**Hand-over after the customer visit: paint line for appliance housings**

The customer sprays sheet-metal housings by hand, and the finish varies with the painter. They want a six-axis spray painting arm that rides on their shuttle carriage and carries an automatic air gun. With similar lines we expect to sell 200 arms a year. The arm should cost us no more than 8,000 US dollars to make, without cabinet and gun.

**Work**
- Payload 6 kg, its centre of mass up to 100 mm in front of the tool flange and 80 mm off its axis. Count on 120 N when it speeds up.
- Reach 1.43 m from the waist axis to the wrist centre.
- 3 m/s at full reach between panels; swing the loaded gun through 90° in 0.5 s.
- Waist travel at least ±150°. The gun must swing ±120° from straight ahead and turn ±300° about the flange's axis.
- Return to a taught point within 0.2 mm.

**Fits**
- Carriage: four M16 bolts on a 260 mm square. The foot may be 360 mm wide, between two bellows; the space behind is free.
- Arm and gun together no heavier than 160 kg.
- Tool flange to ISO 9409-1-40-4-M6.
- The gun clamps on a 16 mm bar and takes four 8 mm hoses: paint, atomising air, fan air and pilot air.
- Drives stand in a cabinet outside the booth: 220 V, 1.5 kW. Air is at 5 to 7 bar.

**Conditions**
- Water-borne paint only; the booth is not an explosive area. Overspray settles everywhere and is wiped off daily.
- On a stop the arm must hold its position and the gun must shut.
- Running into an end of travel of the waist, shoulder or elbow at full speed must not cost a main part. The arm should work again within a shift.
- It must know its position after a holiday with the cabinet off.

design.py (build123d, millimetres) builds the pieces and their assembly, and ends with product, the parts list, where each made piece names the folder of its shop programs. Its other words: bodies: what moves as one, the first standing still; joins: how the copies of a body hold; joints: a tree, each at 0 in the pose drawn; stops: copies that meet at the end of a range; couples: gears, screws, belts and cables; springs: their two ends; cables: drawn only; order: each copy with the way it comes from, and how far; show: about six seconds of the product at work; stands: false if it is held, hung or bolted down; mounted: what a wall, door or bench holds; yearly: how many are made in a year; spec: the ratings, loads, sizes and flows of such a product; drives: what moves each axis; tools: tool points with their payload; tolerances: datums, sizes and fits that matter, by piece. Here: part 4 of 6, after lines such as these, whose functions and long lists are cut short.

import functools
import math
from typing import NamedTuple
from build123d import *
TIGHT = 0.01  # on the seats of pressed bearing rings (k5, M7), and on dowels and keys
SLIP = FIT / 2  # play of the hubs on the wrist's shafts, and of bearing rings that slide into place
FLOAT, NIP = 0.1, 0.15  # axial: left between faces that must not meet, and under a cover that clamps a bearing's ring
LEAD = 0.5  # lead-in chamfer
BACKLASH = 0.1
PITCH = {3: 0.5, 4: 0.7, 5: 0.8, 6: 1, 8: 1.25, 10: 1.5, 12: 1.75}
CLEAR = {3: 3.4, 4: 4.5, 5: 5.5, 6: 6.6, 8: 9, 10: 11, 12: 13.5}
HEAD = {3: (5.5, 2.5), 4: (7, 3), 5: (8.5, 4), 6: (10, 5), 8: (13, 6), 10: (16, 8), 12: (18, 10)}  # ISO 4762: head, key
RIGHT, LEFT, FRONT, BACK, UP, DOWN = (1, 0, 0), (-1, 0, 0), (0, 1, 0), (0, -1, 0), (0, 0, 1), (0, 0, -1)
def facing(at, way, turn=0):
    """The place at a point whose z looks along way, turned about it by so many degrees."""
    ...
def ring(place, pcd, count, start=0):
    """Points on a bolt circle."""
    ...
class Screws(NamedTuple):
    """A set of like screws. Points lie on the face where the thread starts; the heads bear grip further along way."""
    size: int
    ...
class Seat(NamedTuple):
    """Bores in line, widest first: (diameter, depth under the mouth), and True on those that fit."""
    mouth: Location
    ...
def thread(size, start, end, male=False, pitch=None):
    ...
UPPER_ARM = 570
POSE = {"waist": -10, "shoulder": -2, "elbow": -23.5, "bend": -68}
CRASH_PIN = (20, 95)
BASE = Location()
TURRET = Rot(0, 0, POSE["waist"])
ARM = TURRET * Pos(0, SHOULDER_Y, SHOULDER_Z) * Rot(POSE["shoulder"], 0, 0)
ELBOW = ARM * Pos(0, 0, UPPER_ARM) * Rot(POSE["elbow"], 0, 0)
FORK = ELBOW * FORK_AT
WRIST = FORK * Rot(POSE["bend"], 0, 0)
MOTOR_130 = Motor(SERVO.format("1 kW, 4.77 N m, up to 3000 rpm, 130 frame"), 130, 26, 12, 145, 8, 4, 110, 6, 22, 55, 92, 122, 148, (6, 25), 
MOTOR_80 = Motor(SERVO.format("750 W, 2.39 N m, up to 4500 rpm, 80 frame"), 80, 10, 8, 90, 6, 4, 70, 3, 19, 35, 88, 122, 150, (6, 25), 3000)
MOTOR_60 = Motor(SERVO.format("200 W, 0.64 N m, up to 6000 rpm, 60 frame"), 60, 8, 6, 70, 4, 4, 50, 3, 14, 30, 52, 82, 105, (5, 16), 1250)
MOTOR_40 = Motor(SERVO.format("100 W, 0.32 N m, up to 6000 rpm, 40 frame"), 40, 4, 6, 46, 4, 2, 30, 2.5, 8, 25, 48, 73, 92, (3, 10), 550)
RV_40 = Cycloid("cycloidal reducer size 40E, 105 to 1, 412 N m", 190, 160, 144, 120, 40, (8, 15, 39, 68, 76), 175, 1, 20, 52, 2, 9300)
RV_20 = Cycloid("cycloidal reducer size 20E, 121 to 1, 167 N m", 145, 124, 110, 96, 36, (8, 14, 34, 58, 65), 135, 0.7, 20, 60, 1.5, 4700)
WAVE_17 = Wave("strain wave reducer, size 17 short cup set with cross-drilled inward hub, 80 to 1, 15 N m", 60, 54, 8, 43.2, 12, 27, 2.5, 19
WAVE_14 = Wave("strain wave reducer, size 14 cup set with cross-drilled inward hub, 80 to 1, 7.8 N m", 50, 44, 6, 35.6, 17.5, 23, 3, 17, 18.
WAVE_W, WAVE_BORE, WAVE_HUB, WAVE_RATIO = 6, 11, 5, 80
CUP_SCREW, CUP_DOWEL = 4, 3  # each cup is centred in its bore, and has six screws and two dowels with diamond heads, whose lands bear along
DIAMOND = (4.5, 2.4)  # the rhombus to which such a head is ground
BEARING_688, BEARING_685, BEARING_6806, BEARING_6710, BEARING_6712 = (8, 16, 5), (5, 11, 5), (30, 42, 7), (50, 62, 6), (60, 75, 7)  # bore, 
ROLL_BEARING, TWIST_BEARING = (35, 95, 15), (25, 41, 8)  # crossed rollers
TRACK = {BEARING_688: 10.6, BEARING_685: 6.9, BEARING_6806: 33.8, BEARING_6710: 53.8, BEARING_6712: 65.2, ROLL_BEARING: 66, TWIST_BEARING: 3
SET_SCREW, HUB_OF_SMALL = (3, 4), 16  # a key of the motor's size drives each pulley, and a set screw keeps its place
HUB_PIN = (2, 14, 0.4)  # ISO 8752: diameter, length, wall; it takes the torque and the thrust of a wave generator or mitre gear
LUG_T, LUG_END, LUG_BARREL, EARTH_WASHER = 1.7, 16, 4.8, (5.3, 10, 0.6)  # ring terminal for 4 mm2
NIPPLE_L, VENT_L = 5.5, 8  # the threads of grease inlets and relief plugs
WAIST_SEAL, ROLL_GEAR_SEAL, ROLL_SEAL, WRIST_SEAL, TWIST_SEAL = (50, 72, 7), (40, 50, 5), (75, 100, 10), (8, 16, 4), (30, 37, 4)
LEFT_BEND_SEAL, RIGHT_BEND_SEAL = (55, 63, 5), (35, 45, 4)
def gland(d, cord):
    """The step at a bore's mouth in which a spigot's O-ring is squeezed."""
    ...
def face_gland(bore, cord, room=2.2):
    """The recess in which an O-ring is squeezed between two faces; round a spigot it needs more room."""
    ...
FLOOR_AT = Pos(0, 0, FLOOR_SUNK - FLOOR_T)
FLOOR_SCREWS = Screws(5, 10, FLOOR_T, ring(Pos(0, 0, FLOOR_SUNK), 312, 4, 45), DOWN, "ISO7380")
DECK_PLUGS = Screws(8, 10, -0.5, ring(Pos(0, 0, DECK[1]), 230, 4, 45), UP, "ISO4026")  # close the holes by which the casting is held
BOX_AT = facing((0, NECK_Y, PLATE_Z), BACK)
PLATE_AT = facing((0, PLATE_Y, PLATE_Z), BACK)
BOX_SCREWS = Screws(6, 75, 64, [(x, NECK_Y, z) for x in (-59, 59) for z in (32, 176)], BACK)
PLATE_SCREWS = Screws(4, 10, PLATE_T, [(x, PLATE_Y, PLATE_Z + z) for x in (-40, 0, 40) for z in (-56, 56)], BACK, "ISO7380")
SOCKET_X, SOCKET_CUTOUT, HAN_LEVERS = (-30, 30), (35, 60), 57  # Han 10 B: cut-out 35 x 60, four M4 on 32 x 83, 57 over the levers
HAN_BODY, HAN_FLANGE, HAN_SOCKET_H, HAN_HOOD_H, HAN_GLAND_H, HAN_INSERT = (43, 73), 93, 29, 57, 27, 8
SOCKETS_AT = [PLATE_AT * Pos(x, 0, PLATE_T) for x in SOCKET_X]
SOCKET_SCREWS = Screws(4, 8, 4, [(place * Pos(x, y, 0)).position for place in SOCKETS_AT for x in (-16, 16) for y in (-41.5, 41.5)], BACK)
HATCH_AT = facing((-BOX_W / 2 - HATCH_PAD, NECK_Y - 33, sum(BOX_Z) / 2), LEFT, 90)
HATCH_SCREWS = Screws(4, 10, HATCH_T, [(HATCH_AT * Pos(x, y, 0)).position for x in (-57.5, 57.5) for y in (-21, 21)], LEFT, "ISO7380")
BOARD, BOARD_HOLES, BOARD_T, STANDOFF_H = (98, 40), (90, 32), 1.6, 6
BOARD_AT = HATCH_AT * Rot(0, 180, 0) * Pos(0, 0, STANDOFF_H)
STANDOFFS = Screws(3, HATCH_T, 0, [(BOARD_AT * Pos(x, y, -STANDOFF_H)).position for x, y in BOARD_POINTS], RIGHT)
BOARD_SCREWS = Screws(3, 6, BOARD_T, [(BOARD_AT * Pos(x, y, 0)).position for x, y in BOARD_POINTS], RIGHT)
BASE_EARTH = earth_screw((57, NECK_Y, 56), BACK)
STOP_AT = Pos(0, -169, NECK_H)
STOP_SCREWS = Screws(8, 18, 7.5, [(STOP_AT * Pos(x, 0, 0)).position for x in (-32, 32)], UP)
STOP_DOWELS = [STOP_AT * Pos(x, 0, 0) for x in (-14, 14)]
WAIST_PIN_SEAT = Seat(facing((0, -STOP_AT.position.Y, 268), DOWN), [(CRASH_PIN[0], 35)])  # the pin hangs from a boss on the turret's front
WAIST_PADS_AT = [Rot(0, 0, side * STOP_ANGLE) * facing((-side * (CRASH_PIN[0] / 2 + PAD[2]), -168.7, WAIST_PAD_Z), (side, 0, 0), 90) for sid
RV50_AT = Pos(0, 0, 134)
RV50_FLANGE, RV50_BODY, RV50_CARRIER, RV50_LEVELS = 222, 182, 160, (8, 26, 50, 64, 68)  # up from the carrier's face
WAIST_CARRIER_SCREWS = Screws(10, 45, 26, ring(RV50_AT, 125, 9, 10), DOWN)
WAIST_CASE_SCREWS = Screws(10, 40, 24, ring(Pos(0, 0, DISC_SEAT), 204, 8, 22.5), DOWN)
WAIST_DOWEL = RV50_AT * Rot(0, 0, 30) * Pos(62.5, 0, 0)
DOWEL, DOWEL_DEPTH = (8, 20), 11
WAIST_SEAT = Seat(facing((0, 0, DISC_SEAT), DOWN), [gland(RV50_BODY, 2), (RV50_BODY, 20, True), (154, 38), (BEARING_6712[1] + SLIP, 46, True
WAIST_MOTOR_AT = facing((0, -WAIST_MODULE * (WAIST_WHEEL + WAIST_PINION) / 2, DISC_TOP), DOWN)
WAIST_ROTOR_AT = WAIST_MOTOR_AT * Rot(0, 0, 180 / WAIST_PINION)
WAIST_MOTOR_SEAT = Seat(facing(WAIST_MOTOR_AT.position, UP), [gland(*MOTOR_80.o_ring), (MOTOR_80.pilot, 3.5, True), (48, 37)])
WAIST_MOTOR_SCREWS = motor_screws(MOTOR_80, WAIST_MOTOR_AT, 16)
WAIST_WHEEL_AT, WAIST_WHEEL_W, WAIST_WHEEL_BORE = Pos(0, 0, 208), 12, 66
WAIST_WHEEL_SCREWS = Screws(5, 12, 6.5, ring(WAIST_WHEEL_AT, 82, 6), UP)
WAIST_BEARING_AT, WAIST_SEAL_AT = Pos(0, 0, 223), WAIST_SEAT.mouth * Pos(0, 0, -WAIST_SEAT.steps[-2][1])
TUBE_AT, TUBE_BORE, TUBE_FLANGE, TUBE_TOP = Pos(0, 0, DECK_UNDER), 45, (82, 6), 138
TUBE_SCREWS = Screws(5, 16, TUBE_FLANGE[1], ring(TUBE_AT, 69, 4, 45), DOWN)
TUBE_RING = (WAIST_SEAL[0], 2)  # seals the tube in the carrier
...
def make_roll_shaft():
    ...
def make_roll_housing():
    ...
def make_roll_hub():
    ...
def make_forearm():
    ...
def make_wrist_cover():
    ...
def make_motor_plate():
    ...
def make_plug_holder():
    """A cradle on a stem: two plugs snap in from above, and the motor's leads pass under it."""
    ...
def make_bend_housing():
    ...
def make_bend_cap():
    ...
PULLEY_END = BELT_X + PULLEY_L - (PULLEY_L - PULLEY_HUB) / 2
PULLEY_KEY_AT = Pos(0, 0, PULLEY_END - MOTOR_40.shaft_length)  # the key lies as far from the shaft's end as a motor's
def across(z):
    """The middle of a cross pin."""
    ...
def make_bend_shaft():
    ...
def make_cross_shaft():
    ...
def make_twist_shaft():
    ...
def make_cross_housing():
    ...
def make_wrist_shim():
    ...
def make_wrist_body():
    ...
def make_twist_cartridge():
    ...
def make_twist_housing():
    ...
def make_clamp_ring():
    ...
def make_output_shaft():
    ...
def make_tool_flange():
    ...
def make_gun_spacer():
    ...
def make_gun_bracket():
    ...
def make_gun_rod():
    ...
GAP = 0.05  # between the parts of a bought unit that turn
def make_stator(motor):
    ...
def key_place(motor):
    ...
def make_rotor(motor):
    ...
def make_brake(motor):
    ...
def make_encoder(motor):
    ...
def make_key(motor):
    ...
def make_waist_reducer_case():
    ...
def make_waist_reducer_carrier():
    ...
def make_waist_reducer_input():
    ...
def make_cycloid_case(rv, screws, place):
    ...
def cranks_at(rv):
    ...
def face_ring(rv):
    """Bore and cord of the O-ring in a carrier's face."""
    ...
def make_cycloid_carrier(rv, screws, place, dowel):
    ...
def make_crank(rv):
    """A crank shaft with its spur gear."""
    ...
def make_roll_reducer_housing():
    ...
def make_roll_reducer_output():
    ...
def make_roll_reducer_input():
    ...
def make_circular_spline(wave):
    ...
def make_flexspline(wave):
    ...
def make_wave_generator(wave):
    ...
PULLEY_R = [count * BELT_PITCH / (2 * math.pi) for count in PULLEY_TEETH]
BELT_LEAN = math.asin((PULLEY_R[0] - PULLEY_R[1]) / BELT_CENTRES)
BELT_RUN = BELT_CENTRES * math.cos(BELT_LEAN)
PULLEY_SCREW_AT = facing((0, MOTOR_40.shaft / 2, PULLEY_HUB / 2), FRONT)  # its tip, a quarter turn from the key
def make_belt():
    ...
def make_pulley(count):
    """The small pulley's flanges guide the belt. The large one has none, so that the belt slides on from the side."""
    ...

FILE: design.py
def make_mitre_gear():
    """Straight teeth of module 1, which run toward the apex at the origin."""
    r = MITRE_TEETH / 2
    cone = r * math.sqrt(2)  # also the pitch radius of the spur gear whose teeth it has on its back cone
    base, toe = cone * math.cos(math.radians(20)), 1 - MITRE_FACE / cone

    def involute(radius):
        angle = math.acos(min(base / radius, 1))
        return math.tan(angle) - angle

    def back_cone(height):
        return r + height / math.sqrt(2), r - height / math.sqrt(2)

    def flank(height, k, side, z):
        angle = 2 * math.pi * k / MITRE_TEETH + side * math.sqrt(2) * ((math.pi - 2 * BACKLASH) / (4 * cone) + involute(cone) - involute(cone + height))
        radius = z * back_cone(height)[0] / back_cone(height)[1]
        return radius * math.cos(angle), radius * math.sin(angle), z

    heights = (-1.25, 0, 1)
    sections = [Face(Wire.make_polygon([flank(h, k, side, z) for k in range(MITRE_TEETH) for side in (-1, 1) for h in heights[::-side]])) for z in (r / 2, r + 2)]
    tip, heel = back_cone(1.2), back_cone(-1.6)
    with BuildPart() as gear:
        loft(sections, ruled=True)
        revolve(section([(0, toe * heel[1]), (toe * heel[0], toe * heel[1]), (toe * tip[0], toe * tip[1]), tip, heel, (0, heel[1])]), Axis.Z, mode=Mode.INTERSECT)
        extrude(Plane.XY.offset(heel[1]) * disc(MITRE_HUB), amount=MITRE_BACK - heel[1])
        Drilled(MITRE_BORE, 0, [Location()], above=MITRE_BACK)
        Drilled(HUB_PIN[0], MITRE_HUB / 2, [across(MITRE_PIN_Z)], above=MITRE_HUB / 2)
    return gear.part


def belt_place(side):
    """The small pulley is on the bend motor's shaft, and on the cross shaft."""
    motor, centre = Vector(side * BELT_X, MOTOR_Y, -side * MOTOR_Z), Vector(side * BELT_X, 0, 0)
    small, large = (motor, centre) if side < 0 else (centre, motor)
    return Plane(small, large - small, (side, 0, 0)).location


def pulley_axis(side, large):
    """A pulley's axis from the middle plane outward, turned so that its grooves take the belt's teeth."""
    angle = math.pi / 2 - BELT_LEAN + ((BELT_RUN - BELT_PITCH / 2) / PULLEY_R[1] if large else BELT_PITCH / 2 / PULLEY_R[0])
    return belt_place(side) * Pos(BELT_CENTRES if large else 0, 0, -BELT_X) * Rot(0, 0, math.degrees(angle))


BEND_ROTOR_AXIS, BEND_AXIS, CROSS_AXIS, TWIST_ROTOR_AXIS = pulley_axis(-1, False), pulley_axis(-1, True), pulley_axis(1, False), pulley_axis(1, True)
MOTOR_PULLEY_AT, SHAFT_PULLEY_AT = Pos(0, 0, 2 * BELT_X - PULLEY_END), facing((0, 0, PULLEY_END), DOWN)
BEND_GENERATOR_AT = BEND_AXIS * Pos(0, 0, -BEND_WAVE_AT.position.X)
CROSS_TURN = math.degrees(math.atan2(Plane(CROSS_AXIS).x_dir.Z, Plane(CROSS_AXIS).x_dir.Y)) - POSE["bend"]
TWIST_AXIS = facing((0, 0, 0), FRONT, 180 / MITRE_TEETH - CROSS_TURN)
TWIST_GENERATOR_AT = TWIST_AXIS * facing((0, 0, TWIST_WAVE_AT.position.Y), DOWN)


# ---------------------------------------------------------------- Bought: bearings and seals
def make_inner_ring(size, track):
    bore, _, width = size
    with BuildPart() as inner:
        revolve(section([(bore / 2, 0, -0.15), (track / 2, 0), (track / 2, width), (bore / 2, width, -0.15)]), Axis.Z)
    return inner.part


def make_outer_ring(size, track):
    """With the balls or rollers and their shields."""
    _, outside, width = size
    with BuildPart() as outer:
        revolve(section([(track / 2 + GAP, 0), (outside / 2, 0, -0.3), (outside / 2, width, -0.3), (track / 2 + GAP, width)]), Axis.Z)
    return outer.part


def make_roll_bearing_inner():
    with BuildPart() as inner:
        add(make_inner_ring(ROLL_BEARING, TRACK[ROLL_BEARING]))
        Cleared(HUB_SCREWS, ROLL_BEARING_AT)
    return inner.part


def make_roll_bearing_outer():
    with BuildPart() as outer:
        add(make_outer_ring(ROLL_BEARING, TRACK[ROLL_BEARING]))
        Cleared(ROLL_BEARING_SCREWS, ROLL_BEARING_AT, sunk=ROLL_BEARING[2])
    return outer.part


def make_seal(size):
    """The air side lies on z = 0."""
    shaft, outside, width = size
    r, room = shaft / 2, (outside - shaft) / 2
    shape = [(0.93, 0), (1, 0.1), (1, 0.9), (0.93, 1), (0.76, 1), (0.72, 0.28), (0.34, 0.28), (0.34, 0.95), (0.18, 0.95), (0, 0.72), (0.16, 0.28), (0.18, 0)]
    with BuildPart() as seal:
        revolve(section([(r + a * room, b * width) for a, b in shape]), Axis.Z)
    return seal.part


def make_o_ring(bore, cord):
    with BuildPart() as o_ring:
        Torus((bore + cord) / 2, cord / 2)
    return o_ring.part


# ---------------------------------------------------------------- Bought: fasteners and fittings
def hexagon(flats, turn=0):
    with BuildSketch() as sketch:
        RegularPolygon(flats / 2, 6, major_radius=False, rotation=turn)
    return sketch.face()


@functools.cache
def make_screw(kind, size, length):
    r, (head, key) = size / 2, HEAD[size]
    tip = [(r, -length, -0.6 * PITCH[size]), (0, -length)]
    top, profile = {
        "ISO4762": (size, [(0, size), (head / 2, size, -0.1 * size), (head / 2, 0), (r, 0)]),
        "ISO7380": (0.55 * size, [(0, 0.55 * size), (0.4 * size, 0.55 * size), (0.8 * size, 0.32 * size, size / 2), (0.95 * size, 0.08 * size), (0.95 * size, 0), (r, 0)]),
        "ISO10642": (0, [(0, 0), (1.12 * size, 0), (r, r - 1.12 * size)]),
        "ISO4026": (0, [(0, 0), (r, 0)]),
    }[kind]
    with BuildPart() as screw:
        revolve(section(profile + tip), Axis.Z)
        extrude(Plane.XY.offset(top) * hexagon(key if kind == "ISO4762" else size / 2 + 0.5 * (kind != "ISO4026")), amount=-0.4 * size, mode=Mode.SUBTRACT)
    return screw.part


def fitted(link, *sets):
    return [link * seat * make_screw(screws.kind, screws.size, screws.length) for screws in sets for seat in screws.seats()]


def set_screw(tip, size=SET_SCREW):
    return tip * Pos(0, 0, size[1]) * make_screw("ISO4026", *size)


def make_dowel(d, length):
    with BuildPart() as dowel:
        revolve(section([(0, 0), ((d + TIGHT) / 2, 0, -d / 10), ((d + TIGHT) / 2, length, -d / 10), (0, length)]), Axis.Z)
    return dowel.part


def make_diamond_dowel(length, head):
    """Its head stands on z = 0, with the lands along x."""
    shank, r, (long, wide) = (CUP_DOWEL + TIGHT) / 2, (CUP_DOWEL - SLIP) / 2, DIAMOND
    with BuildPart() as dowel:
        revolve(section([(0, head - length), (shank, head - length, -0.3), (shank, 0), (r, 0), (r, head, -0.3), (0, head)]), Axis.Z)
        extrude(disc(2 * long) - outline([(long / 2, 0), (0, wide / 2), (-long / 2, 0), (0, -wide / 2)]), amount=head, mode=Mode.SUBTRACT)
    return dowel.part


def make_spring_pin():
    d, length, wall = HUB_PIN
    with BuildPart() as pin:
        revolve(section([(d / 2 - wall, -length / 2), (d / 2, -length / 2, -wall / 2), (d / 2, length / 2, -wall / 2), (d / 2 - wall, length / 2)]), Axis.Z)
        extrude(rectangle(0, d, -0.12, 0.12), amount=length, both=True, mode=Mode.SUBTRACT)
    return pin.part


def make_grease_nipple():
    with BuildPart() as nipple:
        revolve(section([(1.25, -NIPPLE_L), (3, -NIPPLE_L, -0.6), (3, 3), (2.45, 4.4), (2.45, 5.8), (3.25, 6.8), (3.25, 7.9), (1.6, 10.5), (0, 10.5), (0, 3), (1.25, 3)]), Axis.Z)
        extrude(hexagon(7), amount=3)
    return nipple.part


def make_vent_plug(size):
    r = size / 2
    with BuildPart() as plug:
        revolve(section([(0, -VENT_L), (r, -VENT_L, -0.6), (r, 4), (r + 1, 4), (r + 1, 7, 2), (0, 7)]), Axis.Z)
        extrude(hexagon(size + 3), amount=4)
    return plug.part


def make_core_plug():
    r = CORE_HOLE / 2 + 0.3  # squeezed by its hole
    with BuildPart() as plug:
        revolve(section([(0, 2), (r + 4, 2, -1), (r + 4, 0), (r, 0), (r, -8, -1), (r - 3, -8), (r - 3, 0), (0, 0)]), Axis.Z)
    return plug.part


def make_tube(bore, d, length):
    with BuildPart() as tube:
        extrude(disc(d) - disc(bore), amount=length)
    return tube.part


def make_standoff():
    with BuildPart() as standoff:
        extrude(hexagon(5.5), amount=STANDOFF_H)
        revolve(section([(0, 0), (1.5, 0), (1.5, -STANDOFFS.length, -0.3), (0, -STANDOFFS.length)]), Axis.Z)
        Drilled(3, STANDOFF_H - 0.8, [Pos(0, 0, STANDOFF_H)])
    return standoff.part


def clip_centre(d):
    """The middle of a P-clip's loop, from its screw."""
    return Vector(d / 2 + 9, 0, d / 2 + CLIP_BAND)


def make_p_clip(d, screw):
    centre, width = clip_centre(d), 2.5 * screw
    with BuildPart() as clip:
        with BuildSketch(Plane.XZ):
            add(rectangle(-1.2 * screw, centre.X, 0, CLIP_LEGS))
            with Locations((centre.X, centre.Z)):
                Circle(d / 2 + CLIP_BAND - 0.1)
                Circle(d / 2, mode=Mode.SUBTRACT)
        extrude(amount=width / 2, both=True)
        Drilled(CLEAR[screw], 0, [Location()], above=CLIP_LEGS)
    return clip.part


def make_push_in_fitting():
    r = G_EIGHTH[0] / 2
    with BuildPart() as fitting:
        revolve(section([(0, -6), (r, -6, -LEAD), (r, 0), (6.9, 0), (6.9, FITTING_H - 2.5, -0.6), (5, FITTING_H - 2.5), (5, FITTING_H - 1.4), (6.2, FITTING_H - 1.4), (6.2, FITTING_H), (0, FITTING_H)]), Axis.Z)
        extrude(hexagon(14), amount=5)
        Bored(Seat(Pos(0, 0, FITTING_H), [(HOSE_D + 0.2, FITTING_H - 3), (5, FITTING_H + 6)]))
    return fitting.part


def make_cable_bush():
    r, hole = CABLE_HOLE / 2, CABLE_HOLE / 2 - 2
    with BuildPart() as bush:
        revolve(section([(hole, -HOOD_WALL), (r, -HOOD_WALL, -1), (r, 0), (r + 7, 0), (r + 7, 8.5), (r, 8.5), (r, 15, -1), (hole, 15)]), Axis.Z)
    return bush.part


def make_conduit_seal():
    """Its ribs lie in the conduit's grooves. The boss squeezes it against the wall, which shuts both ways in."""
    r, (d, length), (high, pitch) = CONDUIT_D / 2, CONDUIT_SEAL, CONDUIT_RIB
    ribs = [(r - inward, length / 2 + k * pitch + z) for k in (1, 0, -1) for inward, z in ((0, 1), (high, 0.6), (high, -0.6), (0, -1))]
    with BuildPart() as seal:
        revolve(section([(r, 0), (d / 2, 0), (d / 2, length), (r, length), *ribs]), Axis.Z)
    return seal.part


def make_harness_clamp(way, bore=HARNESS_D, cables=HARNESS):
    """A split rubber plug that grips each cable; its collar lies on z = 0, and its body goes up or down from there."""
    r = bore / 2 + 0.25  # squeezed by its hole
    with BuildPart() as clamp:
        revolve(section([(0, -2 * way), (r + 3, -2 * way), (r + 3, 0), (r, 0), (r, CLAMP_L * way, -1), (0, CLAMP_L * way)]), Axis.Z)
        for d, at in cables:
            Drilled(d, CLAMP_L, [Pos(at)], above=CLAMP_L)
    return clamp.part


def make_spacer(d, length):
    return make_tube(HARNESS_SCREWS.size + 0.3, d, length)


def make_forearm_clamp():
    """A split rubber disc in the forearm's bore; it grips the wrist's leads, and so keeps their twist from the plugs."""
    with BuildPart() as clamp:
        extrude(disc(FOREARM_BORE + 0.5), amount=FOREARM_CLAMP_L)
        chamfer(clamp.edges().filter_by(Plane.XY), 1)
        Drilled(WRIST_LEAD_D, 0, [Pos(point) for point in ring(Location(), FOREARM_CLAMP_PCD, 4)], above=FOREARM_CLAMP_L)
    return clamp.part


def make_wrist_plug():
    """A keyed plug in its socket; a holder grips it between two ribs."""
    width, height, length = WRIST_PLUG
    with BuildPart() as plug:
        extrude(disc(PLUG_BOOT[0]), amount=PLUG_BOOT[1])
        extrude(Plane.XY.offset(PLUG_BOOT[1]) * rectangle(-width / 2, width / 2, -height / 2, height / 2), amount=length)
        for z in (0, PLUG_RIB[1] + HOLDER_T + 2 * FLOAT):
            with BuildSketch(Plane.XY.offset(PLUG_BOOT[1] + z)):
                Rectangle(width + 2 * PLUG_RIB[0], height + 2 * PLUG_RIB[0])
            extrude(amount=PLUG_RIB[1])
    return plug.part

def make_earth_lug():
    palm, tube, barrel, end = 8.5, LUG_BARREL, 7, LUG_END
    with BuildPart() as lug:
        extrude(disc(palm), amount=LUG_T)
        extrude(outline([(0, -palm / 2), (palm / 2, -palm / 2), (end - barrel + 1, -1.5), (end - barrel + 1, 1.5), (palm / 2, palm / 2), (0, palm / 2)]), amount=LUG_T)
        extrude(side_plane(end) * disc(tube, 0, tube / 2 + 0.1), amount=-barrel)
        Drilled(3.1, barrel - 1, [facing((end, 0, tube / 2 + 0.1), RIGHT)])
        Drilled(EARTH_WASHER[0], 0, [Location()], above=LUG_T)
    return lug.part


# ---------------------------------------------------------------- Bought: connectors and valve
def make_socket():
    """Han 10 B bulkhead housing with its insert and two locking levers, which pivot on its long sides."""
    width, length = HAN_BODY
    with BuildPart() as socket:
        extrude(rectangle(-width / 2, width / 2, -HAN_FLANGE / 2, HAN_FLANGE / 2, 4), amount=SOCKET_SCREWS.grip)
        extrude(rectangle(-width / 2, width / 2, -length / 2, length / 2, 5), amount=HAN_SOCKET_H)
        extrude(rectangle(1 - SOCKET_CUTOUT[0] / 2, SOCKET_CUTOUT[0] / 2 - 1, 1 - SOCKET_CUTOUT[1] / 2, SOCKET_CUTOUT[1] / 2 - 1, 3), amount=-HAN_INSERT)
        for side in (-1, 1):
            extrude(Plane.YZ * disc(8, side * 20, 16), amount=HAN_LEVERS / 2, both=True)
            extrude(Plane.YZ * outline([(side * y, z) for y, z in ((47, 30), (51, 30), (51, 44), (47, 44))]), amount=HAN_LEVERS / 2, both=True)
            for x in (-HAN_LEVERS / 2, HAN_LEVERS / 2 - 3):
                extrude(side_plane(x) * outline([(side * y, z) for y, z in ((14, 10), (26, 10), (51, 30), (51, 44), (22, 44), (14, 22))]), amount=3)
        Cleared(Screws(*SOCKET_SCREWS[:3], SOCKET_SCREWS.points[:4], BACK), SOCKETS_AT[0])
    return socket.part


def make_plug_hood():
    width, length = HAN_BODY
    with BuildPart() as hood:
        extrude(Plane.XY.offset(HAN_SOCKET_H) * rectangle(-width / 2, width / 2, -length / 2, length / 2, 5), amount=HAN_HOOD_H, taper=2)
        fillet(hood.faces().sort_by(Axis.Z)[-1].edges(), 3)
    return hood.part


def make_plug_gland():
    with BuildPart() as gland_nut:
        extrude(hexagon(30, 30), amount=6)
        revolve(section([(0, 0), (13, 0), (13, HAN_GLAND_H, 6), (0, HAN_GLAND_H)]), Axis.Z)
        extrude(Plane.XY.offset(11) * hexagon(29, 30), amount=9)
    return gland_nut.part


def make_plug_block():
    """Parts the harness at the elbow, so that the forearm comes off."""
    width, height, depth = PLUG_BLOCK
    with BuildPart() as block:
        extrude(rectangle(-width / 2, width / 2, -height / 2, height / 2, 3), amount=PLUG_BLOCK_SCREWS.grip)
        extrude(rectangle(10 - width / 2, width / 2 - 10, -height / 2, height / 2, 2), amount=depth)
        Cleared(PLUG_BLOCK_SCREWS, PLUG_BLOCK_AT)
    return block.part


def make_pilot_valve():
    width, length, height = VALVE
    with BuildPart() as valve:
        extrude(rectangle(-width / 2, width / 2, -length / 2, length / 2, 2), amount=height)
        extrude(Plane.XY.offset(height) * rectangle(2 - width / 2, width / 2 - 2, 3 - length / 2, 8, 3), amount=6)
        chamfer(valve.faces().sort_by(Axis.Z)[-1].edges(), 1.5)
        Drilled(G_EIGHTH[0], PORT_DEPTH, VALVE_PORTS_AT)
        Drilled(VALVE_LEAD_D, 0, [VALVE_AT.inverse() * VALVE_LEAD.mouth], above=VALVE_LEAD_D)
        Cleared(VALVE_SCREWS, VALVE_AT)
    return valve.part


def port_threads(ports):
    return [thread(G_EIGHTH[0], port.position, (port * Pos(0, 0, -PORT_DEPTH)).position, pitch=G_EIGHTH[1]) for port in ports]


# ---------------------------------------------------------------- Bought: spray gun
def passage(*points):
    """Drilled ways of 3 mm from point to point."""
    for start, end in zip(points, points[1:]):
        run = Vector(end) - Vector(start)
        Drilled(3, 1, [Plane(start, z_dir=run).location], above=run.length + 1)


def make_gun_body():
    back, rear, front, neck = GUN_Z
    (width, height), mouth = GUN_BLOCK, GUN_BLOCK[1] / 2 - PORT_DEPTH
    with BuildPart() as body:
        extrude(Plane.XY.offset(rear) * rectangle(-width / 2, width / 2, -height / 2, height / 2, 1.5), amount=front - rear)
        extrude(Plane.XY.offset(back) * disc(GUN_BARREL[0]), amount=rear - back)
        extrude(Plane.XY.offset(front) * disc(GUN_NECK), amount=neck - front)
        extrude(Plane.YZ * rectangle(-GUN_LUG - 14, 0, -13, 13, 4), amount=11, both=True)
        Drilled(ROD_D, width, [facing((0, -GUN_LUG, 0), RIGHT)], above=width)
        Drilled(GUN_SCREW[0], 1, [GUN_SCREW_AT], above=10)
        Bored(Seat(facing((0, 0, back), DOWN), [(GUN_BARREL[1], PISTON_Z[1] + 1 - back), (NEEDLE_D + 2 * GAP, 8 - back), (PAINT_BORE, neck - back)]))
        Drilled(G_EIGHTH[0], PORT_DEPTH, GUN_PORTS_AT.values())
        for name, (x, z) in GUN_PORTS.items():
            end = {"pilot": (x, 5, PISTON_Z[1]), "paint": (0, 0, z)}.get(name, (x, 5, neck))
            passage((x, mouth, z), (x, 5, z), end)
    return body.part


def make_gun_nozzle():
    neck, tip = GUN_Z[3], GUN_TIP
    with BuildPart() as nozzle:
        revolve(section([(PAINT_BORE / 2, neck), (7, neck), (7, neck + 4), (1.2, tip - 2), (1.2, tip), (ORIFICE / 2, tip), (ORIFICE / 2, tip - 4), (PAINT_BORE / 2, neck + 4)]), Axis.Z)
    return nozzle.part


def make_air_cap():
    """With its retaining ring, and the two horns that shape the fan."""
    neck, r, tip = GUN_Z[3], GUN_NECK / 2, GUN_TIP
    with BuildPart() as cap:
        revolve(section([(r, neck - 9), (r + 3, neck - 9, -1), (r + 3, neck + 8, -1), (r - 1, neck + 8), (r - 2, tip), (1.8, tip), (1.8, tip - 1.5), (r - 2, neck + 6), (r - 2, neck), (r, neck)]), Axis.Z)
        for side in (-1, 1):
            extrude(Plane.YZ * outline([(side * y, tip + z) for y, z in ((6, -1), (11, -1), (11, 7), (9, 7))]), amount=3, both=True)
    return cap.part


def make_gun_needle():
    """Air on the piston lifts the needle off its seat."""
    r, piston, seat = NEEDLE_D / 2, GUN_BARREL[1] / 2 - GAP, GUN_TIP - 4
    tail = GUN_Z[0] + 4 + GUN_STROKE
    with BuildPart() as needle:
        revolve(section([(0, tail), (4, tail), (4, PISTON_Z[0]), (piston, PISTON_Z[0]), (piston, PISTON_Z[1]), (r, PISTON_Z[1]), (r, seat - 9), (ORIFICE / 2, seat), (0, seat + 1)]), Axis.Z)
    return needle.part


def make_gun_end_cap():
    back, (outside, bore) = GUN_Z[0], GUN_BARREL
    with BuildPart() as cap:
        revolve(section([(0, back + 4), (bore / 2, back + 4), (bore / 2, back), (outside / 2, back), (outside / 2, back - 6, -1.5), (7, back - 6), (7, back - 16, -1), (0, back - 16)]), Axis.Z)
        Drilled(2, 11, [Pos(11, 0, back + 4)])
    return cap.part


def make_gun_spring():
    wire, coil, turns = GUN_SPRING
    low, length = GUN_Z[0] + 4 + wire / 2, PISTON_Z[0] - GUN_Z[0] - 4 - wire
    with BuildPart() as spring:
        with BuildLine() as path:
            Helix(length / turns, length, coil / 2, center=(0, 0, low))
        with BuildSketch(Plane(path.line @ 0, z_dir=path.line % 0)):
            Circle(wire / 2)
        sweep(is_frenet=True)
    return spring.part


# ---------------------------------------------------------------- Places of the drives
SHOULDER_OUTPUT_AT, ELBOW_OUTPUT_AT = on_shoulder(ARM_FACE), on_elbow(ARM_FACE)
WAIST_ROTOR = TURRET * WAIST_ROTOR_AT
SHOULDER_ROTOR = ARM * facing((SHOULDER_MOTOR_X, 0, 0), RIGHT)
ELBOW_ROTOR = ARM * facing((ELBOW_MOTOR_X, 0, UPPER_ARM), RIGHT)
ROLL_ROTOR = ELBOW * ROLL_ROTOR_AT
BEND_ROTOR, TWIST_ROTOR = FORK * BEND_ROTOR_AXIS, FORK * TWIST_ROTOR_AXIS
WAIST_STATOR, ROLL_STATOR = TURRET * WAIST_MOTOR_AT * Rot(0, 0, 90), ELBOW * ROLL_MOTOR_AT * Rot(0, 0, 90)
SHOULDER_STATOR, ELBOW_STATOR = TURRET * SHOULDER_MOTOR_AT, ELBOW * ELBOW_MOTOR_AT
BEND_STATOR, TWIST_STATOR = (FORK * place for place in WRIST_MOTORS_AT)
BEND, CROSS, TWIST = FORK * BEND_AXIS, FORK * CROSS_AXIS, WRIST * TWIST_AXIS
GUN = WRIST * GUN_AT
EARTHS = [(BASE, BASE_EARTH, 90), (TURRET, TURRET_EARTH, 90), (ARM, ARM_EARTH, 0), (FORK, FORK_EARTH, -90), (WRIST, BRACKET_EARTH, -90)]  # link, screw, and the terminal's turn
LUGS = [link * screw.holes()[0] * Rot(0, 0, turn) for link, screw, turn in EARTHS]


def in_gland(seat, cord):
    return seat.mouth * Pos(0, 0, -gland(0, cord)[1] / 2)


def in_recess(mouth, size):
    """An O-ring between two faces."""
    return mouth * Pos(0, 0, -face_gland(*size)[1] / 2) * make_o_ring(*size)


def on_pilot(motor, seat):
    return in_gland(seat, motor.o_ring[1]) * make_o_ring(*motor.o_ring)


def in_face(carrier, rv):
    return carrier * Pos(0, 0, -0.4 * rv.cord)


def along(axis, z):
    return axis * Pos(0, 0, z)


def half_in(place, length=DOWEL[1]):
    return place * Pos(0, 0, -length / 2)


def on_floor(seat):
    return along(seat.mouth, -seat.steps[-1][1])


def flipped(place):
    return place * Rot(180, 0, 0)


if __name__ == "__main__":
    conduit_boss, wrist_cover, motor_plate = make_conduit_boss(), make_wrist_cover(), make_motor_plate()
    stator_80, rotor_80, brake_80, encoder_80 = (make(MOTOR_80) for make in (make_stator, make_rotor, make_brake, make_encoder))
    stator_40, rotor_40, brake_40, encoder_40 = (make(MOTOR_40) for make in (make_stator, make_rotor, make_brake, make_encoder))
    inner = {size: make_inner_ring(size, track) for size, track in TRACK.items()}
    outer = {size: make_outer_ring(size, track) for size, track in TRACK.items()}
    small_pulley, large_pulley = (make_pulley(count) for count in PULLEY_TEETH)
    belt, mitre_gear, dowel, nipple, fitting = make_belt(), make_mitre_gear(), make_dowel(*DOWEL), make_grease_nipple(), make_push_in_fitting()
    pulley_screw, pulley_key, spring_pin = set_screw(PULLEY_SCREW_AT), key_place(MOTOR_40) * make_key(MOTOR_40), make_spring_pin()
    stop_pad, vent_plug, earth_lug = make_stop_pad(), make_vent_plug(SHOULDER_VENT.size), make_earth_lug()
    assembly = Compound(children=[
        BASE * make_base(),  # Base-1
        *fitted(BASE, DECK_PLUGS),  # Deck plug
        WAIST_VENT.holes()[0] * make_vent_plug(WAIST_VENT.size),  # Waist vent plug-1
        in_recess(OUTLET_AT, OUTLET_RING),  # Outlet O-ring-1
        BOX_AT * make_connector_box(),  # Connector box-1
        *fitted(BASE, BOX_SCREWS),  # Box screw
        PLATE_AT * make_connector_plate(),  # Connector plate-1
        *fitted(BASE, PLATE_SCREWS),  # Plate screw
        *[place * make_socket() for place in SOCKETS_AT],  # Socket
        *[place * make_plug_hood() for place in SOCKETS_AT],  # Plug hood
        *[along(place, HAN_SOCKET_H + HAN_HOOD_H) * make_plug_gland() for place in SOCKETS_AT],  # Plug gland
        *fitted(BASE, SOCKET_SCREWS),  # Socket screw
        HATCH_AT * make_battery_hatch(),  # Battery hatch-1
        *fitted(BASE, HATCH_SCREWS),  # Hatch screw
        *[place * make_standoff() for place in STANDOFFS.holes()],  # Standoff
        BOARD_AT * make_battery_board(),  # Battery board-1
        *fitted(BASE, BOARD_SCREWS),  # Board screw
        *[place * earth_lug for place in LUGS],  # Earth lug
        *[along(place, LUG_T) * make_tube(*EARTH_WASHER) for place in LUGS],  # Earth washer
        *[screw for link, screws, _ in EARTHS for screw in fitted(link, screws)],  # Earth screw
        RELIEF_AT * make_relief_plate(),  # Relief plate-1
        *fitted(BASE, RELIEF_SCREWS),  # Relief screw
        STOP_AT * make_stop_block(),  # Stop block-1
        *fitted(BASE, STOP_SCREWS),  # Stop screw
        *[half_in(place) * dowel for place in STOP_DOWELS],  # Stop dowel
        *[place * stop_pad for place in WAIST_PADS_AT],  # Stop pad
        TUBE_AT * make_cable_tube(),  # Cable tube-1
        *fitted(BASE, TUBE_SCREWS),  # Tube screw
        TUBE_AT * make_tube_liner(),  # Tube liner-1
        FLOOR_AT * make_base_floor(),  # Base floor-1
        *fitted(BASE, FLOOR_SCREWS),  # Floor screw
        in_gland(TUBE_GLAND, TUBE_RING[1]) * make_o_ring(*TUBE_RING),  # Tube O-ring-1
        half_in(WAIST_DOWEL) * dowel,  # Waist dowel-1
        RV50_AT * make_waist_reducer_carrier(),  # Waist reducer carrier-1
        *fitted(BASE, WAIST_CARRIER_SCREWS),  # Waist carrier screw
        TURRET * RV50_AT * make_waist_reducer_case(),  # Waist reducer case-1
        TURRET * RV50_AT * make_waist_reducer_input(),  # Waist reducer input-1
        *fitted(TURRET, WAIST_CASE_SCREWS),  # Waist case screw
        TURRET * in_gland(WAIST_SEAT, 2) * make_o_ring(RV50_BODY, 2),  # Waist O-ring-1
        TURRET * WAIST_WHEEL_AT * make_waist_wheel(),  # Waist wheel-1
        *fitted(TURRET, WAIST_WHEEL_SCREWS),  # Waist wheel screw
        TURRET * WAIST_BEARING_AT * inner[BEARING_6712],  # Waist bearing inner ring-1
        TURRET * WAIST_BEARING_AT * outer[BEARING_6712],  # Waist bearing outer ring-1
        TURRET * WAIST_SEAL_AT * make_seal(WAIST_SEAL),  # Waist seal-1
        TURRET * make_turret(),  # Turret-1
        TURRET * WAIST_NIPPLE.holes()[0] * nipple,  # Waist nipple-1
        TURRET * SHOULDER_VENT.holes()[0] * vent_plug,  # Vent plug-1
        TURRET * CORE_HOLE_AT * make_core_plug(),  # Core plug-1
        *[TURRET * on_floor(seat) * make_crash_pin() for seat in (WAIST_PIN_SEAT, *HORN_PIN_SEATS)],  # Crash pin
        *[TURRET * along(seat.mouth, HORN_SLEEVE_X - HORN_X) * make_tube(CRASH_PIN[0] - 0.5, *BUFFER) for seat in HORN_PIN_SEATS],  # Shoulder buffer sleeve
        TURRET * on_pilot(MOTOR_80, WAIST_MOTOR_SEAT),  # Waist motor O-ring-1
        WAIST_STATOR * stator_80,  # Waist motor stator-1
        WAIST_STATOR * brake_80,  # Waist motor brake-1
        WAIST_STATOR * encoder_80,  # Waist motor encoder-1
        WAIST_ROTOR * rotor_80,  # Waist motor rotor-1
        WAIST_ROTOR * key_place(MOTOR_80) * make_key(MOTOR_80),  # Waist key-1
        WAIST_ROTOR * make_waist_pinion(),  # Waist pinion-1
        WAIST_ROTOR * set_screw(pinion_screw(WAIST_GEAR), (WAIST_GEAR.screw, PINION_SCREW_L)),  # Waist set screw-1
        *fitted(TURRET, WAIST_MOTOR_SCREWS),  # Waist motor screw
        HARNESS_CLAMPS_AT[0] * make_harness_clamp(1),  # Base harness clamp-1
        TURRET * HARNESS_CLAMPS_AT[1] * make_harness_clamp(-1),  # Turret harness clamp-1
        TURRET * HARNESS_PLATE_AT * make_harness_plate(),  # Harness plate-1
        *[TURRET * place * make_spacer(*SPACER) for place in HARNESS_SCREWS.holes()],  # Spacer
        *fitted(TURRET, HARNESS_SCREWS),  # Harness screw
        TURRET * make_turret_hood(),  # Turret hood-1
        *fitted(TURRET, HOOD_RAIL_SCREWS),  # Hood rail screw
        *fitted(TURRET, HOOD_BOX_SCREWS),  # Hood box screw
        TURRET * TURRET_BOSS_AT * conduit_boss,  # Conduit boss-1
        *fitted(TURRET, TURRET_BOSS_SCREWS),  # Turret boss screw
        *fitted(TURRET, TURRET_CONDUIT_SCREW),  # Turret conduit screw
        *[along(place, (CONDUIT_SEAL_ROOM[1] - CONDUIT_SEAL[1]) / 2) * make_conduit_seal() for place in (TURRET * TURRET_BOSS_AT, ELBOW * ELBOW_BOSS_AT)],  # Conduit seal
        TURRET * HOOD_BUSH_SEAT.mouth * make_cable_bush(),  # Cable bush-1
        TURRET * SHOULDER_CAP_AT * make_shoulder_cover(),  # Shoulder cover-1
        *fitted(TURRET, SHOULDER_CAP_SCREWS),  # Shoulder cover screw
        TURRET * SHOULDER_OUTPUT_AT * make_cycloid_case(RV_40, SHOULDER_CASE_SCREWS, SHOULDER_OUTPUT_AT),  # Shoulder reducer case-1
        ARM * CARRIERS_AT[0] * make_cycloid_carrier(RV_40, SHOULDER_CARRIER_SCREWS, CARRIERS_AT[0], CARRIER_DOWELS[0]),  # Shoulder reducer carrier-1
        *[ARM * CARRIERS_AT[0] * place * make_crank(RV_40) for place in cranks_at(RV_40)],  # Shoulder reducer crank
        *fitted(TURRET, SHOULDER_CASE_SCREWS),  # Shoulder case screw
        TURRET * in_gland(SHOULDER_SEAT, RV_40.cord) * make_o_ring(RV_40.body, RV_40.cord),  # Shoulder case O-ring-1
        ARM * in_face(CARRIERS_AT[0], RV_40) * make_o_ring(*face_ring(RV_40)),  # Shoulder face O-ring-1
        TURRET * on_pilot(MOTOR_130, SHOULDER_MOTOR_GLAND),  # Shoulder motor O-ring-1
        SHOULDER_STATOR * make_stator(MOTOR_130),  # Shoulder motor stator-1
        SHOULDER_STATOR * make_brake(MOTOR_130),  # Shoulder motor brake-1
        SHOULDER_STATOR * make_encoder(MOTOR_130),  # Shoulder motor encoder-1
        SHOULDER_ROTOR * make_rotor(MOTOR_130),  # Shoulder motor rotor-1
        SHOULDER_ROTOR * key_place(MOTOR_130) * make_key(MOTOR_130),  # Shoulder key-1
        SHOULDER_ROTOR * make_shoulder_input_gear(),  # Shoulder input gear-1
        *fitted(SHOULDER_ROTOR, gear_screw(SHOULDER_GEAR)),  # Shoulder gear screw
        *fitted(TURRET, SHOULDER_MOTOR_SCREWS),  # Shoulder motor screw
        ARM * make_upper_arm(),  # Upper arm-1
        *[ARM * half_in(place) * dowel for place in CARRIER_DOWELS],  # Arm dowel
        *[ARM * in_recess(seat.mouth, HOLE_RINGS[0]) for seat in HOLE_GLANDS[0]],  # Shoulder hole O-ring
        *[ARM * in_recess(seat.mouth, HOLE_RINGS[1]) for seat in HOLE_GLANDS[1]],  # Elbow hole O-ring
        ARM * PRESSURE_RINGS_AT[0] * make_shoulder_pressure_ring(),  # Shoulder pressure ring-1
        ARM * PRESSURE_RINGS_AT[1] * make_elbow_pressure_ring(),  # Elbow pressure ring-1
        *fitted(ARM, SHOULDER_CARRIER_SCREWS),  # Shoulder carrier screw
        *fitted(ARM, ELBOW_CARRIER_SCREWS),  # Elbow carrier screw
        *[ARM * place * nipple for place in ARM_NIPPLES.holes()],  # Arm nipple
        ARM * on_floor(ARM_PIN_SEAT) * make_arm_stop_pin(),  # Arm stop pin-1
        ARM * along(on_floor(ARM_PIN_SEAT), STOP_PIN[1] - ARM_PIN_HEAD_L) * make_tube(STOP_PIN[0] - 0.5, *ARM_BUFFER),  # Buffer sleeve-1
        *[ARM * place * Rot(0, 0, 180) * make_p_clip(CONDUIT_D, CONDUIT_CLIP_SCREWS.size) for place in CONDUIT_CLIP_SCREWS.holes()],  # Conduit clip
        *fitted(ARM, CONDUIT_CLIP_SCREWS),  # Conduit clip screw
        *[ARM * place * make_p_clip(HOSE_CLIP_D, ARM_CLIP_SCREWS.size) for place in ARM_CLIP_SCREWS.holes()],  # Arm hose clip
        *fitted(ARM, ARM_CLIP_SCREWS),  # Arm hose clip screw
        ARM * ARM_COVER_AT * make_arm_cover(),  # Arm cover-1
        *fitted(ARM, ARM_COVER_SCREWS),  # Arm cover screw
        ELBOW * make_elbow_housing(),  # Elbow housing-1
        ELBOW * on_floor(ELBOW_PIN_SEATS[0]) * make_dowel(STOP_PIN[0], RIB_PIN_L),  # Rib stop pin-1
        ELBOW * on_floor(ELBOW_PIN_SEATS[1]) * make_dowel(*STOP_PIN),  # Elbow stop pin-1
        ELBOW * ELBOW_VENT.holes()[0] * vent_plug,  # Vent plug-2
        ELBOW * ROLL_VENT.holes()[0] * vent_plug,  # Vent plug-3
        ELBOW * ROLL_NIPPLE.holes()[0] * nipple,  # Roll nipple-1

        ELBOW * ELBOW_OUTPUT_AT * make_cycloid_case(RV_20, ELBOW_CASE_SCREWS, ELBOW_OUTPUT_AT),  # Elbow reducer case-1
        ARM * CARRIERS_AT[1] * make_cycloid_carrier(RV_20, ELBOW_CARRIER_SCREWS, CARRIERS_AT[1], CARRIER_DOWELS[1]),  # Elbow reducer carrier-1
        *[ARM * CARRIERS_AT[1] * place * make_crank(RV_20) for place in cranks_at(RV_20)],  # Elbow reducer crank
        *fitted(ELBOW, ELBOW_CASE_SCREWS),  # Elbow case screw
        ELBOW * in_gland(ELBOW_SEAT, RV_20.cord) * make_o_ring(RV_20.body, RV_20.cord),  # Elbow case O-ring-1
        ARM * in_face(CARRIERS_AT[1], RV_20) * make_o_ring(*face_ring(RV_20)),  # Elbow face O-ring-1
        ELBOW * on_pilot(MOTOR_80, ELBOW_MOTOR_GLAND),  # Elbow motor O-ring-1
        ELBOW_STATOR * stator_80,  # Elbow motor stator-1
        ELBOW_STATOR * brake_80,  # Elbow motor brake-1
        ELBOW_STATOR * encoder_80,  # Elbow motor encoder-1
        ELBOW_ROTOR * rotor_80,  # Elbow motor rotor-1
        ELBOW_ROTOR * key_place(MOTOR_80) * make_key(MOTOR_80),  # Elbow key-1
        ELBOW_ROTOR * make_elbow_input_gear(),  # Elbow input gear-1
        *fitted(ELBOW_ROTOR, gear_screw(ELBOW_GEAR)),  # Elbow gear screw
        *fitted(ELBOW, ELBOW_MOTOR_SCREWS),  # Elbow motor screw
        ELBOW * ELBOW_CAP_AT * make_elbow_cover(),  # Elbow cover-1
        *fitted(ELBOW, ELBOW_CAP_SCREWS),  # Elbow cover screw
        ELBOW * ELBOW_BOSS_AT * conduit_boss,  # Conduit boss-2
        *fitted(ELBOW, ELBOW_BOSS_SCREWS),  # Elbow boss screw
        *fitted(ELBOW, ELBOW_CONDUIT_SCREW),  # Elbow conduit screw
        ELBOW * REAR_AT * make_rear_cover(),  # Rear cover-1
        *fitted(ELBOW, REAR_SCREWS),  # Rear cover screw
        ELBOW * PLUG_BLOCK_AT * make_plug_block(),  # Plug block-1
        *fitted(ELBOW, PLUG_BLOCK_SCREWS),  # Plug block screw
        ELBOW * VALVE_AT * make_pilot_valve(),  # Pilot valve-1
        *fitted(ELBOW, VALVE_SCREWS),  # Valve screw
        *[ELBOW * VALVE_AT * port * fitting for port in VALVE_PORTS_AT],  # Valve fitting
        ELBOW * ELBOW_CLIP_AT * make_p_clip(ELBOW_CLIP_D, ELBOW_CLIP_SCREW.size),  # Elbow hose clip-1
        *fitted(ELBOW, ELBOW_CLIP_SCREW),  # Elbow hose clip screw
        ELBOW * on_pilot(MOTOR_60, ROLL_MOTOR_SEAT),  # Roll motor O-ring-1
        ROLL_STATOR * make_stator(MOTOR_60),  # Roll motor stator-1
        ROLL_STATOR * make_brake(MOTOR_60),  # Roll motor brake-1
        ROLL_STATOR * make_encoder(MOTOR_60),  # Roll motor encoder-1
        ROLL_ROTOR * make_rotor(MOTOR_60),  # Roll motor rotor-1
        ROLL_ROTOR * key_place(MOTOR_60) * make_key(MOTOR_60),  # Roll key-1
        ROLL_ROTOR * make_roll_pinion(),  # Roll pinion-1
        ROLL_ROTOR * set_screw(pinion_screw(ROLL_GEAR), (ROLL_GEAR.screw, PINION_SCREW_L)),  # Roll set screw-1
        *fitted(ELBOW, ROLL_MOTOR_SCREWS),  # Roll motor screw
        ELBOW * ROLL_AT * make_roll_reducer_housing(),  # Roll reducer housing-1
        ELBOW * ROLL_AT * make_roll_reducer_output(),  # Roll reducer output-1
        ELBOW * ROLL_INPUT_AT * make_roll_reducer_input(),  # Roll reducer input-1
        *fitted(ELBOW, ROLL_CASE_SCREWS),  # Roll case screw
        ELBOW * in_gland(ROLL_SEAT, ROLL_CASE_RING[1]) * make_o_ring(*ROLL_CASE_RING),  # Roll case O-ring-1
        ELBOW * along(ROLL_AT, -ROLL_SEAT.steps[2][1]) * make_seal(ROLL_GEAR_SEAL),  # Roll gear seal-1
        ELBOW * ROLL_WHEEL_AT * make_roll_wheel(),  # Roll wheel-1
        *fitted(ELBOW, ROLL_WHEEL_SCREWS),  # Roll wheel screw
        ELBOW * SLEEVE_AT * make_cable_sleeve(),  # Cable sleeve-1
        ELBOW * SLEEVE_CLAMP_AT * make_harness_clamp(1, 2 * SLEEVE[0][0], SLEEVE_WAYS),  # Sleeve clamp-1
        ELBOW * ROLL_DISC_AT * make_roll_coupling_disc(),  # Roll coupling disc-1
        *fitted(ELBOW, ROLL_DISC_SCREWS),  # Roll disc screw
        *[ELBOW * along(place, ROLL_DOWEL_OUT - ROLL_DOWEL[1]) * make_dowel(*ROLL_DOWEL) for place in OUTPUT_DOWELS + SPIDER_DOWELS],  # Roll dowel
        ELBOW * ROLL_SHAFT_AT * make_roll_shaft(),  # Roll shaft-1
        *fitted(ELBOW, ROLL_SHAFT_SCREWS),  # Roll shaft screw
        ELBOW * ROLL_AT * make_roll_housing(),  # Roll housing-1
        *fitted(ELBOW, NOSE_SCREWS),  # Roll housing screw
        *fitted(ELBOW, NOSE_PLUGS),  # Roll grease plug
        ELBOW * ROLL_BEARING_AT * make_roll_bearing_inner(),  # Roll bearing inner ring-1
        ELBOW * ROLL_BEARING_AT * make_roll_bearing_outer(),  # Roll bearing outer ring-1
        *fitted(ELBOW, ROLL_BEARING_SCREWS),  # Roll bearing screw
        ELBOW * on_roll(ROLL_FACE + NOSE_L, BACK) * make_seal(ROLL_SEAL),  # Roll seal-1
        ELBOW * HUB_AT * make_roll_hub(),  # Roll hub-1
        *fitted(ELBOW, HUB_SCREWS),  # Hub screw
        FORK * make_forearm(),  # Forearm-1
        *fitted(ELBOW, FOREARM_SCREWS),  # Forearm screw
        ELBOW * half_in(FOREARM_DOWEL_AT, FOREARM_DOWEL[1]) * make_dowel(*FOREARM_DOWEL),  # Forearm dowel-1
        FORK * FOREARM_CLAMP_AT * make_forearm_clamp(),  # Forearm clamp-1
        *[FORK * floor * PLUG_HOLDER_AT * make_plug_holder() for floor in FORK_FLOORS_AT],  # Plug holder
        *fitted(FORK, *PLUG_HOLDER_SCREWS),  # Plug holder screw
        *[FORK * floor * WRIST_PLUGS_AT[0] * make_wrist_plug() for floor in FORK_FLOORS_AT],  # Wrist plug
        *[FORK * floor * WRIST_PLUGS_AT[1] * make_wrist_plug() for floor in FORK_FLOORS_AT],  # Wrist encoder plug
        FORK * FORK_CLIP_SCREW.holes()[0] * make_p_clip(HOSE_CLIP_D, FORK_CLIP_SCREW.size),  # Hose clip-1
        *fitted(FORK, FORK_CLIP_SCREW),  # Hose clip screw
        *[FORK * place * wrist_cover for place in LIDS_AT],  # Wrist cover
        *fitted(FORK, *LID_SCREWS),  # Wrist cover screw
        *[FORK * place * motor_plate for place in WRIST_MOTORS_AT],  # Motor plate
        *fitted(FORK, *MOTOR_PLATE_SCREWS),  # Motor plate screw
        *fitted(FORK, *WRIST_MOTOR_SCREWS),  # Wrist motor screw
        *[FORK * belt_place(side) * belt for side in (-1, 1)],  # Belt
        BEND_STATOR * stator_40,  # Bend motor stator-1
        BEND_STATOR * brake_40,  # Bend motor brake-1
        BEND_STATOR * encoder_40,  # Bend motor encoder-1
        along(BEND_ROTOR, FORK_FLOOR) * rotor_40,  # Bend motor rotor-1
        along(BEND_ROTOR, FORK_FLOOR) * pulley_key,  # Bend key-1
        *[axis * PULLEY_KEY_AT * pulley_key for axis in (BEND, CROSS)],  # Pulley key
        BEND_ROTOR * MOTOR_PULLEY_AT * small_pulley,  # Small pulley-1
        BEND_ROTOR * MOTOR_PULLEY_AT * pulley_screw,  # Pulley screw-1
        BEND * SHAFT_PULLEY_AT * large_pulley,  # Large pulley-1
        BEND * SHAFT_PULLEY_AT * pulley_screw,  # Pulley screw-2
        BEND * make_bend_shaft(),  # Bend shaft-1
        FORK * BEND_GENERATOR_AT * make_wave_generator(WAVE_17),  # Bend wave generator-1
        FORK * BEND_GENERATOR_AT * across(-WAVE_HUB / 2) * spring_pin,  # Generator pin-1
        FORK * BEND_WAVE_AT * make_circular_spline(WAVE_17),  # Bend circular spline-1
        WRIST * BEND_WAVE_AT * make_flexspline(WAVE_17),  # Bend flexspline-1
        *fitted(WRIST, BEND_CUP_SCREWS),  # Bend cup screw
        *[WRIST * seat.mouth * make_diamond_dowel(BEND_DOWEL_L, WAVE_17.boss_t) for seat in BEND_DOWEL_SEATS],  # Bend cup dowel
        *[FORK * in_recess(mouth, SPLINE_RING) for mouth in (BEND_WAVE_AT, flipped(BEND_CAP_AT))],  # Spline O-ring
        FORK * BEND_HOUSING_AT * make_bend_housing(),  # Bend housing-1
        *fitted(FORK, BEND_HOUSING_SCREWS),  # Bend housing screw
        FORK * BEND_CAP_AT * make_bend_cap(),  # Bend cap-1
        *fitted(FORK, BEND_SPLINE_SCREWS),  # Bend spline screw
        *fitted(FORK, CAP_PLUG),  # Cap grease plug
        *[axis * WRIST_SEAL_AT * make_seal(WRIST_SEAL) for axis in (BEND, CROSS)],  # Wrist seal
        along(BEND, OUTER_BEARING) * inner[BEARING_688],  # Bend shaft bearing inner ring-1
        along(BEND, OUTER_BEARING) * outer[BEARING_688],  # Bend shaft bearing outer ring-1
        along(BEND, PILOT_BEARING) * inner[BEARING_685],  # Pilot bearing inner ring-1
        along(BEND, PILOT_BEARING) * outer[BEARING_685],  # Pilot bearing outer ring-1
        along(BEND, JOURNAL_X - BEARING_6710[2]) * inner[BEARING_6710],  # Left wrist bearing inner ring-1
        along(BEND, JOURNAL_X - BEARING_6710[2]) * outer[BEARING_6710],  # Left wrist bearing outer ring-1
        along(CROSS, JOURNAL_X - BEARING_6806[2]) * inner[BEARING_6806],  # Right wrist bearing inner ring-1
        along(CROSS, JOURNAL_X - BEARING_6806[2]) * outer[BEARING_6806],  # Right wrist bearing outer ring-1
        WRIST * flipped(BEND_BEARING_SEAT.mouth) * make_seal(LEFT_BEND_SEAL),  # Left bend seal-1
        WRIST * flipped(CROSS_SEAT.mouth) * make_seal(RIGHT_BEND_SEAL),  # Right bend seal-1
        TWIST_STATOR * stator_40,  # Twist motor stator-1
        TWIST_STATOR * brake_40,  # Twist motor brake-1
        TWIST_STATOR * encoder_40,  # Twist motor encoder-1
        along(TWIST_ROTOR, FORK_FLOOR) * rotor_40,  # Twist motor rotor-1
        along(TWIST_ROTOR, FORK_FLOOR) * pulley_key,  # Twist key-1
        TWIST_ROTOR * MOTOR_PULLEY_AT * large_pulley,  # Large pulley-2
        TWIST_ROTOR * MOTOR_PULLEY_AT * pulley_screw,  # Pulley screw-3
        CROSS * SHAFT_PULLEY_AT * small_pulley,  # Small pulley-2
        CROSS * SHAFT_PULLEY_AT * pulley_screw,  # Pulley screw-4
        FORK * CROSS_HOUSING_AT * make_cross_housing(),  # Cross housing-1
        FORK * CROSS_HOUSING_AT * make_wrist_shim(),  # Wrist shim-1
        *fitted(FORK, CROSS_HOUSING_SCREWS),  # Cross housing screw
        CROSS * make_cross_shaft(),  # Cross shaft-1
        *[along(CROSS, z) * inner[BEARING_688] for z in (INNER_BEARING, OUTER_BEARING)],  # Cross shaft bearing inner ring
        *[along(CROSS, z) * outer[BEARING_688] for z in (INNER_BEARING, OUTER_BEARING)],  # Cross shaft bearing outer ring
        *[axis * mitre_gear for axis in (CROSS, TWIST)],  # Mitre gear
        *[axis * across(MITRE_PIN_Z) * spring_pin for axis in (CROSS, TWIST)],  # Mitre pin
        WRIST * make_wrist_body(),  # Wrist body-1
        *fitted(WRIST, BODY_PLUGS, TWIST_PLUGS),  # Wrist grease plug
        WRIST * TWIST_AT * make_twist_cartridge(),  # Twist cartridge-1
        TWIST * make_twist_shaft(),  # Twist shaft-1
        *[along(TWIST, z) * inner[BEARING_688] for z in (INNER_BEARING, TWIST_FRONT_BEARING)],  # Twist shaft bearing inner ring
        *[along(TWIST, z) * outer[BEARING_688] for z in (INNER_BEARING, TWIST_FRONT_BEARING)],  # Twist shaft bearing outer ring
        WRIST * TWIST_GENERATOR_AT * make_wave_generator(WAVE_14),  # Twist wave generator-1
        WRIST * TWIST_GENERATOR_AT * across(-WAVE_HUB / 2) * spring_pin,  # Generator pin-2
        WRIST * TWIST_WAVE_AT * make_circular_spline(WAVE_14),  # Twist circular spline-1
        WRIST * TWIST_WAVE_AT * make_flexspline(WAVE_14),  # Twist flexspline-1
        *fitted(WRIST, TWIST_SPLINE_SCREWS),  # Twist spline screw
        *fitted(WRIST, TWIST_CUP_SCREWS),  # Twist cup screw
        *[WRIST * place * Rot(0, 180, 0) * make_diamond_dowel(TWIST_DOWEL_L, WAVE_14.boss_t) for place in TWIST_DOWELS],  # Twist cup dowel
        WRIST * TWIST_AT * make_twist_housing(),  # Twist housing-1
        WRIST * in_recess(flipped(TWIST_AT), NOSE_RING),  # Nose O-ring-1
        WRIST * in_gland(Seat(along(TWIST_RING_AT, -TWIST_PILOT), []), FLANGE_RING[1]) * make_o_ring(*FLANGE_RING),  # Flange O-ring-1
        WRIST * along(TWIST_RING_AT, -TWIST_BEARING[2]) * inner[TWIST_BEARING],  # Flange bearing inner ring-1
        WRIST * along(TWIST_RING_AT, -TWIST_BEARING[2]) * outer[TWIST_BEARING],  # Flange bearing outer ring-1
        WRIST * TWIST_RING_AT * make_clamp_ring(),  # Clamp ring-1
        WRIST * TWIST_RING_AT * facing((0, 0, TWIST_RING_T), DOWN) * make_seal(TWIST_SEAL),  # Flange seal-1
        *fitted(WRIST, TWIST_SCREWS),  # Twist housing screw
        WRIST * OUTPUT_AT * make_output_shaft(),  # Output shaft-1
        WRIST * TOOL_AT * make_tool_flange(),  # Tool flange-1
        WRIST * along(TOOL_DOWEL_AT, GUN_SPACER[1] + BRACKET_T - TOOL_DOWEL[1]) * make_dowel(*TOOL_DOWEL),  # Tool dowel-1
        WRIST * TOOL_AT * make_gun_spacer(),  # Gun spacer-1
        WRIST * BRACKET_AT * make_gun_bracket(),  # Gun bracket-1
        *fitted(WRIST, BRACKET_SCREWS),  # Bracket screw
        WRIST * ROD_AT * make_gun_rod(),  # Gun rod-1
        *fitted(WRIST, ROD_SCREW),  # Rod screw
        GUN * make_gun_body(),  # Gun body-1
        GUN * make_gun_nozzle(),  # Gun nozzle-1
        GUN * make_air_cap(),  # Air cap-1
        GUN * make_gun_needle(),  # Gun needle-1
        GUN * make_gun_spring(),  # Gun spring-1
        GUN * make_gun_end_cap(),  # Gun end cap-1
        GUN * set_screw(GUN_SCREW_AT, GUN_SCREW),  # Gun set screw-1
        *[GUN * port * fitting for port in GUN_PORTS_AT.values()],  # Gun fitting
    ])

# ---------------------------------------------------------------- The product: pieces
ORANGE = "#e0501e paint"
IRON, CAST_AL, BAR_AL, SHEET_AL, ACETAL = "ductile iron", "aluminium A356", "aluminium 6061-T6", "aluminium 5052-H32", "acetal (POM)"  # the foundry delivers A356 in the T6 temper
GEAR_STEEL, SHAFT_STEEL, SHEET_STEEL, STAINLESS = "case-hardening steel 16MnCr5", "steel C45", "steel DC01", "stainless steel 303"
SPRING_STRIP, SOFT_STEEL, NBR = "stainless spring steel 301", "structural steel S355", "rubber NBR"
MADE = {
    "Base": (IRON, ORANGE), "Turret": (IRON, ORANGE),
    **dict.fromkeys(("Connector box", "Turret hood", "Shoulder cover", "Upper arm", "Elbow housing", "Elbow cover", "Rear cover", "Roll housing", "Forearm", "Wrist cover"), (CAST_AL, ORANGE)),
    **dict.fromkeys(("Conduit boss", "Roll hub", "Wrist body", "Twist housing", "Clamp ring"), (BAR_AL, ORANGE)),
    **dict.fromkeys(("Roll shaft", "Bend housing", "Bend cap", "Cross housing", "Twist cartridge"), (BAR_AL, "aluminium")),
    **dict.fromkeys(("Waist wheel", "Waist pinion", "Shoulder input gear", "Elbow input gear", "Roll pinion", "Roll wheel"), (GEAR_STEEL, "bright steel")),
    **dict.fromkeys(("Cable tube", "Bend shaft", "Cross shaft", "Twist shaft", "Output shaft"), (SHAFT_STEEL, "bright steel")),
    "Stop block": (SHAFT_STEEL, ORANGE), "Tool flange": (STAINLESS, "stainless"), "Gun rod": (STAINLESS, "stainless"),
    "Connector plate": (SHEET_STEEL, "zinc steel"), "Motor plate": (SHEET_STEEL, "zinc steel"), "Arm cover": (SHEET_AL, ORANGE),
    "Gun bracket": (SHEET_AL, "aluminium"), "Cable sleeve": (ACETAL, "white plastic"), "Battery board": ("FR4", "green plastic"), "Harness plate": (SHEET_STEEL, "zinc steel"),
    "Relief plate": (SHEET_STEEL, "zinc steel"), "Wrist shim": (SHEET_STEEL, "bright steel"),
    "Stop pad": (NBR, "black rubber"), **dict.fromkeys(("Shoulder pressure ring", "Elbow pressure ring"), (SHAFT_STEEL, "zinc steel")),
    "Roll coupling disc": (SPRING_STRIP, "stainless"), "Gun spacer": (BAR_AL, "aluminium"),
    "Crash pin": (SOFT_STEEL, ORANGE), "Tube liner": (ACETAL, "white plastic"), "Base floor": (SHEET_AL, "aluminium"), "Battery hatch": (SHEET_STEEL, ORANGE), "Plug holder": ("PA12", "white plastic"),
    "Arm stop pin": (SOFT_STEEL, ORANGE),
}
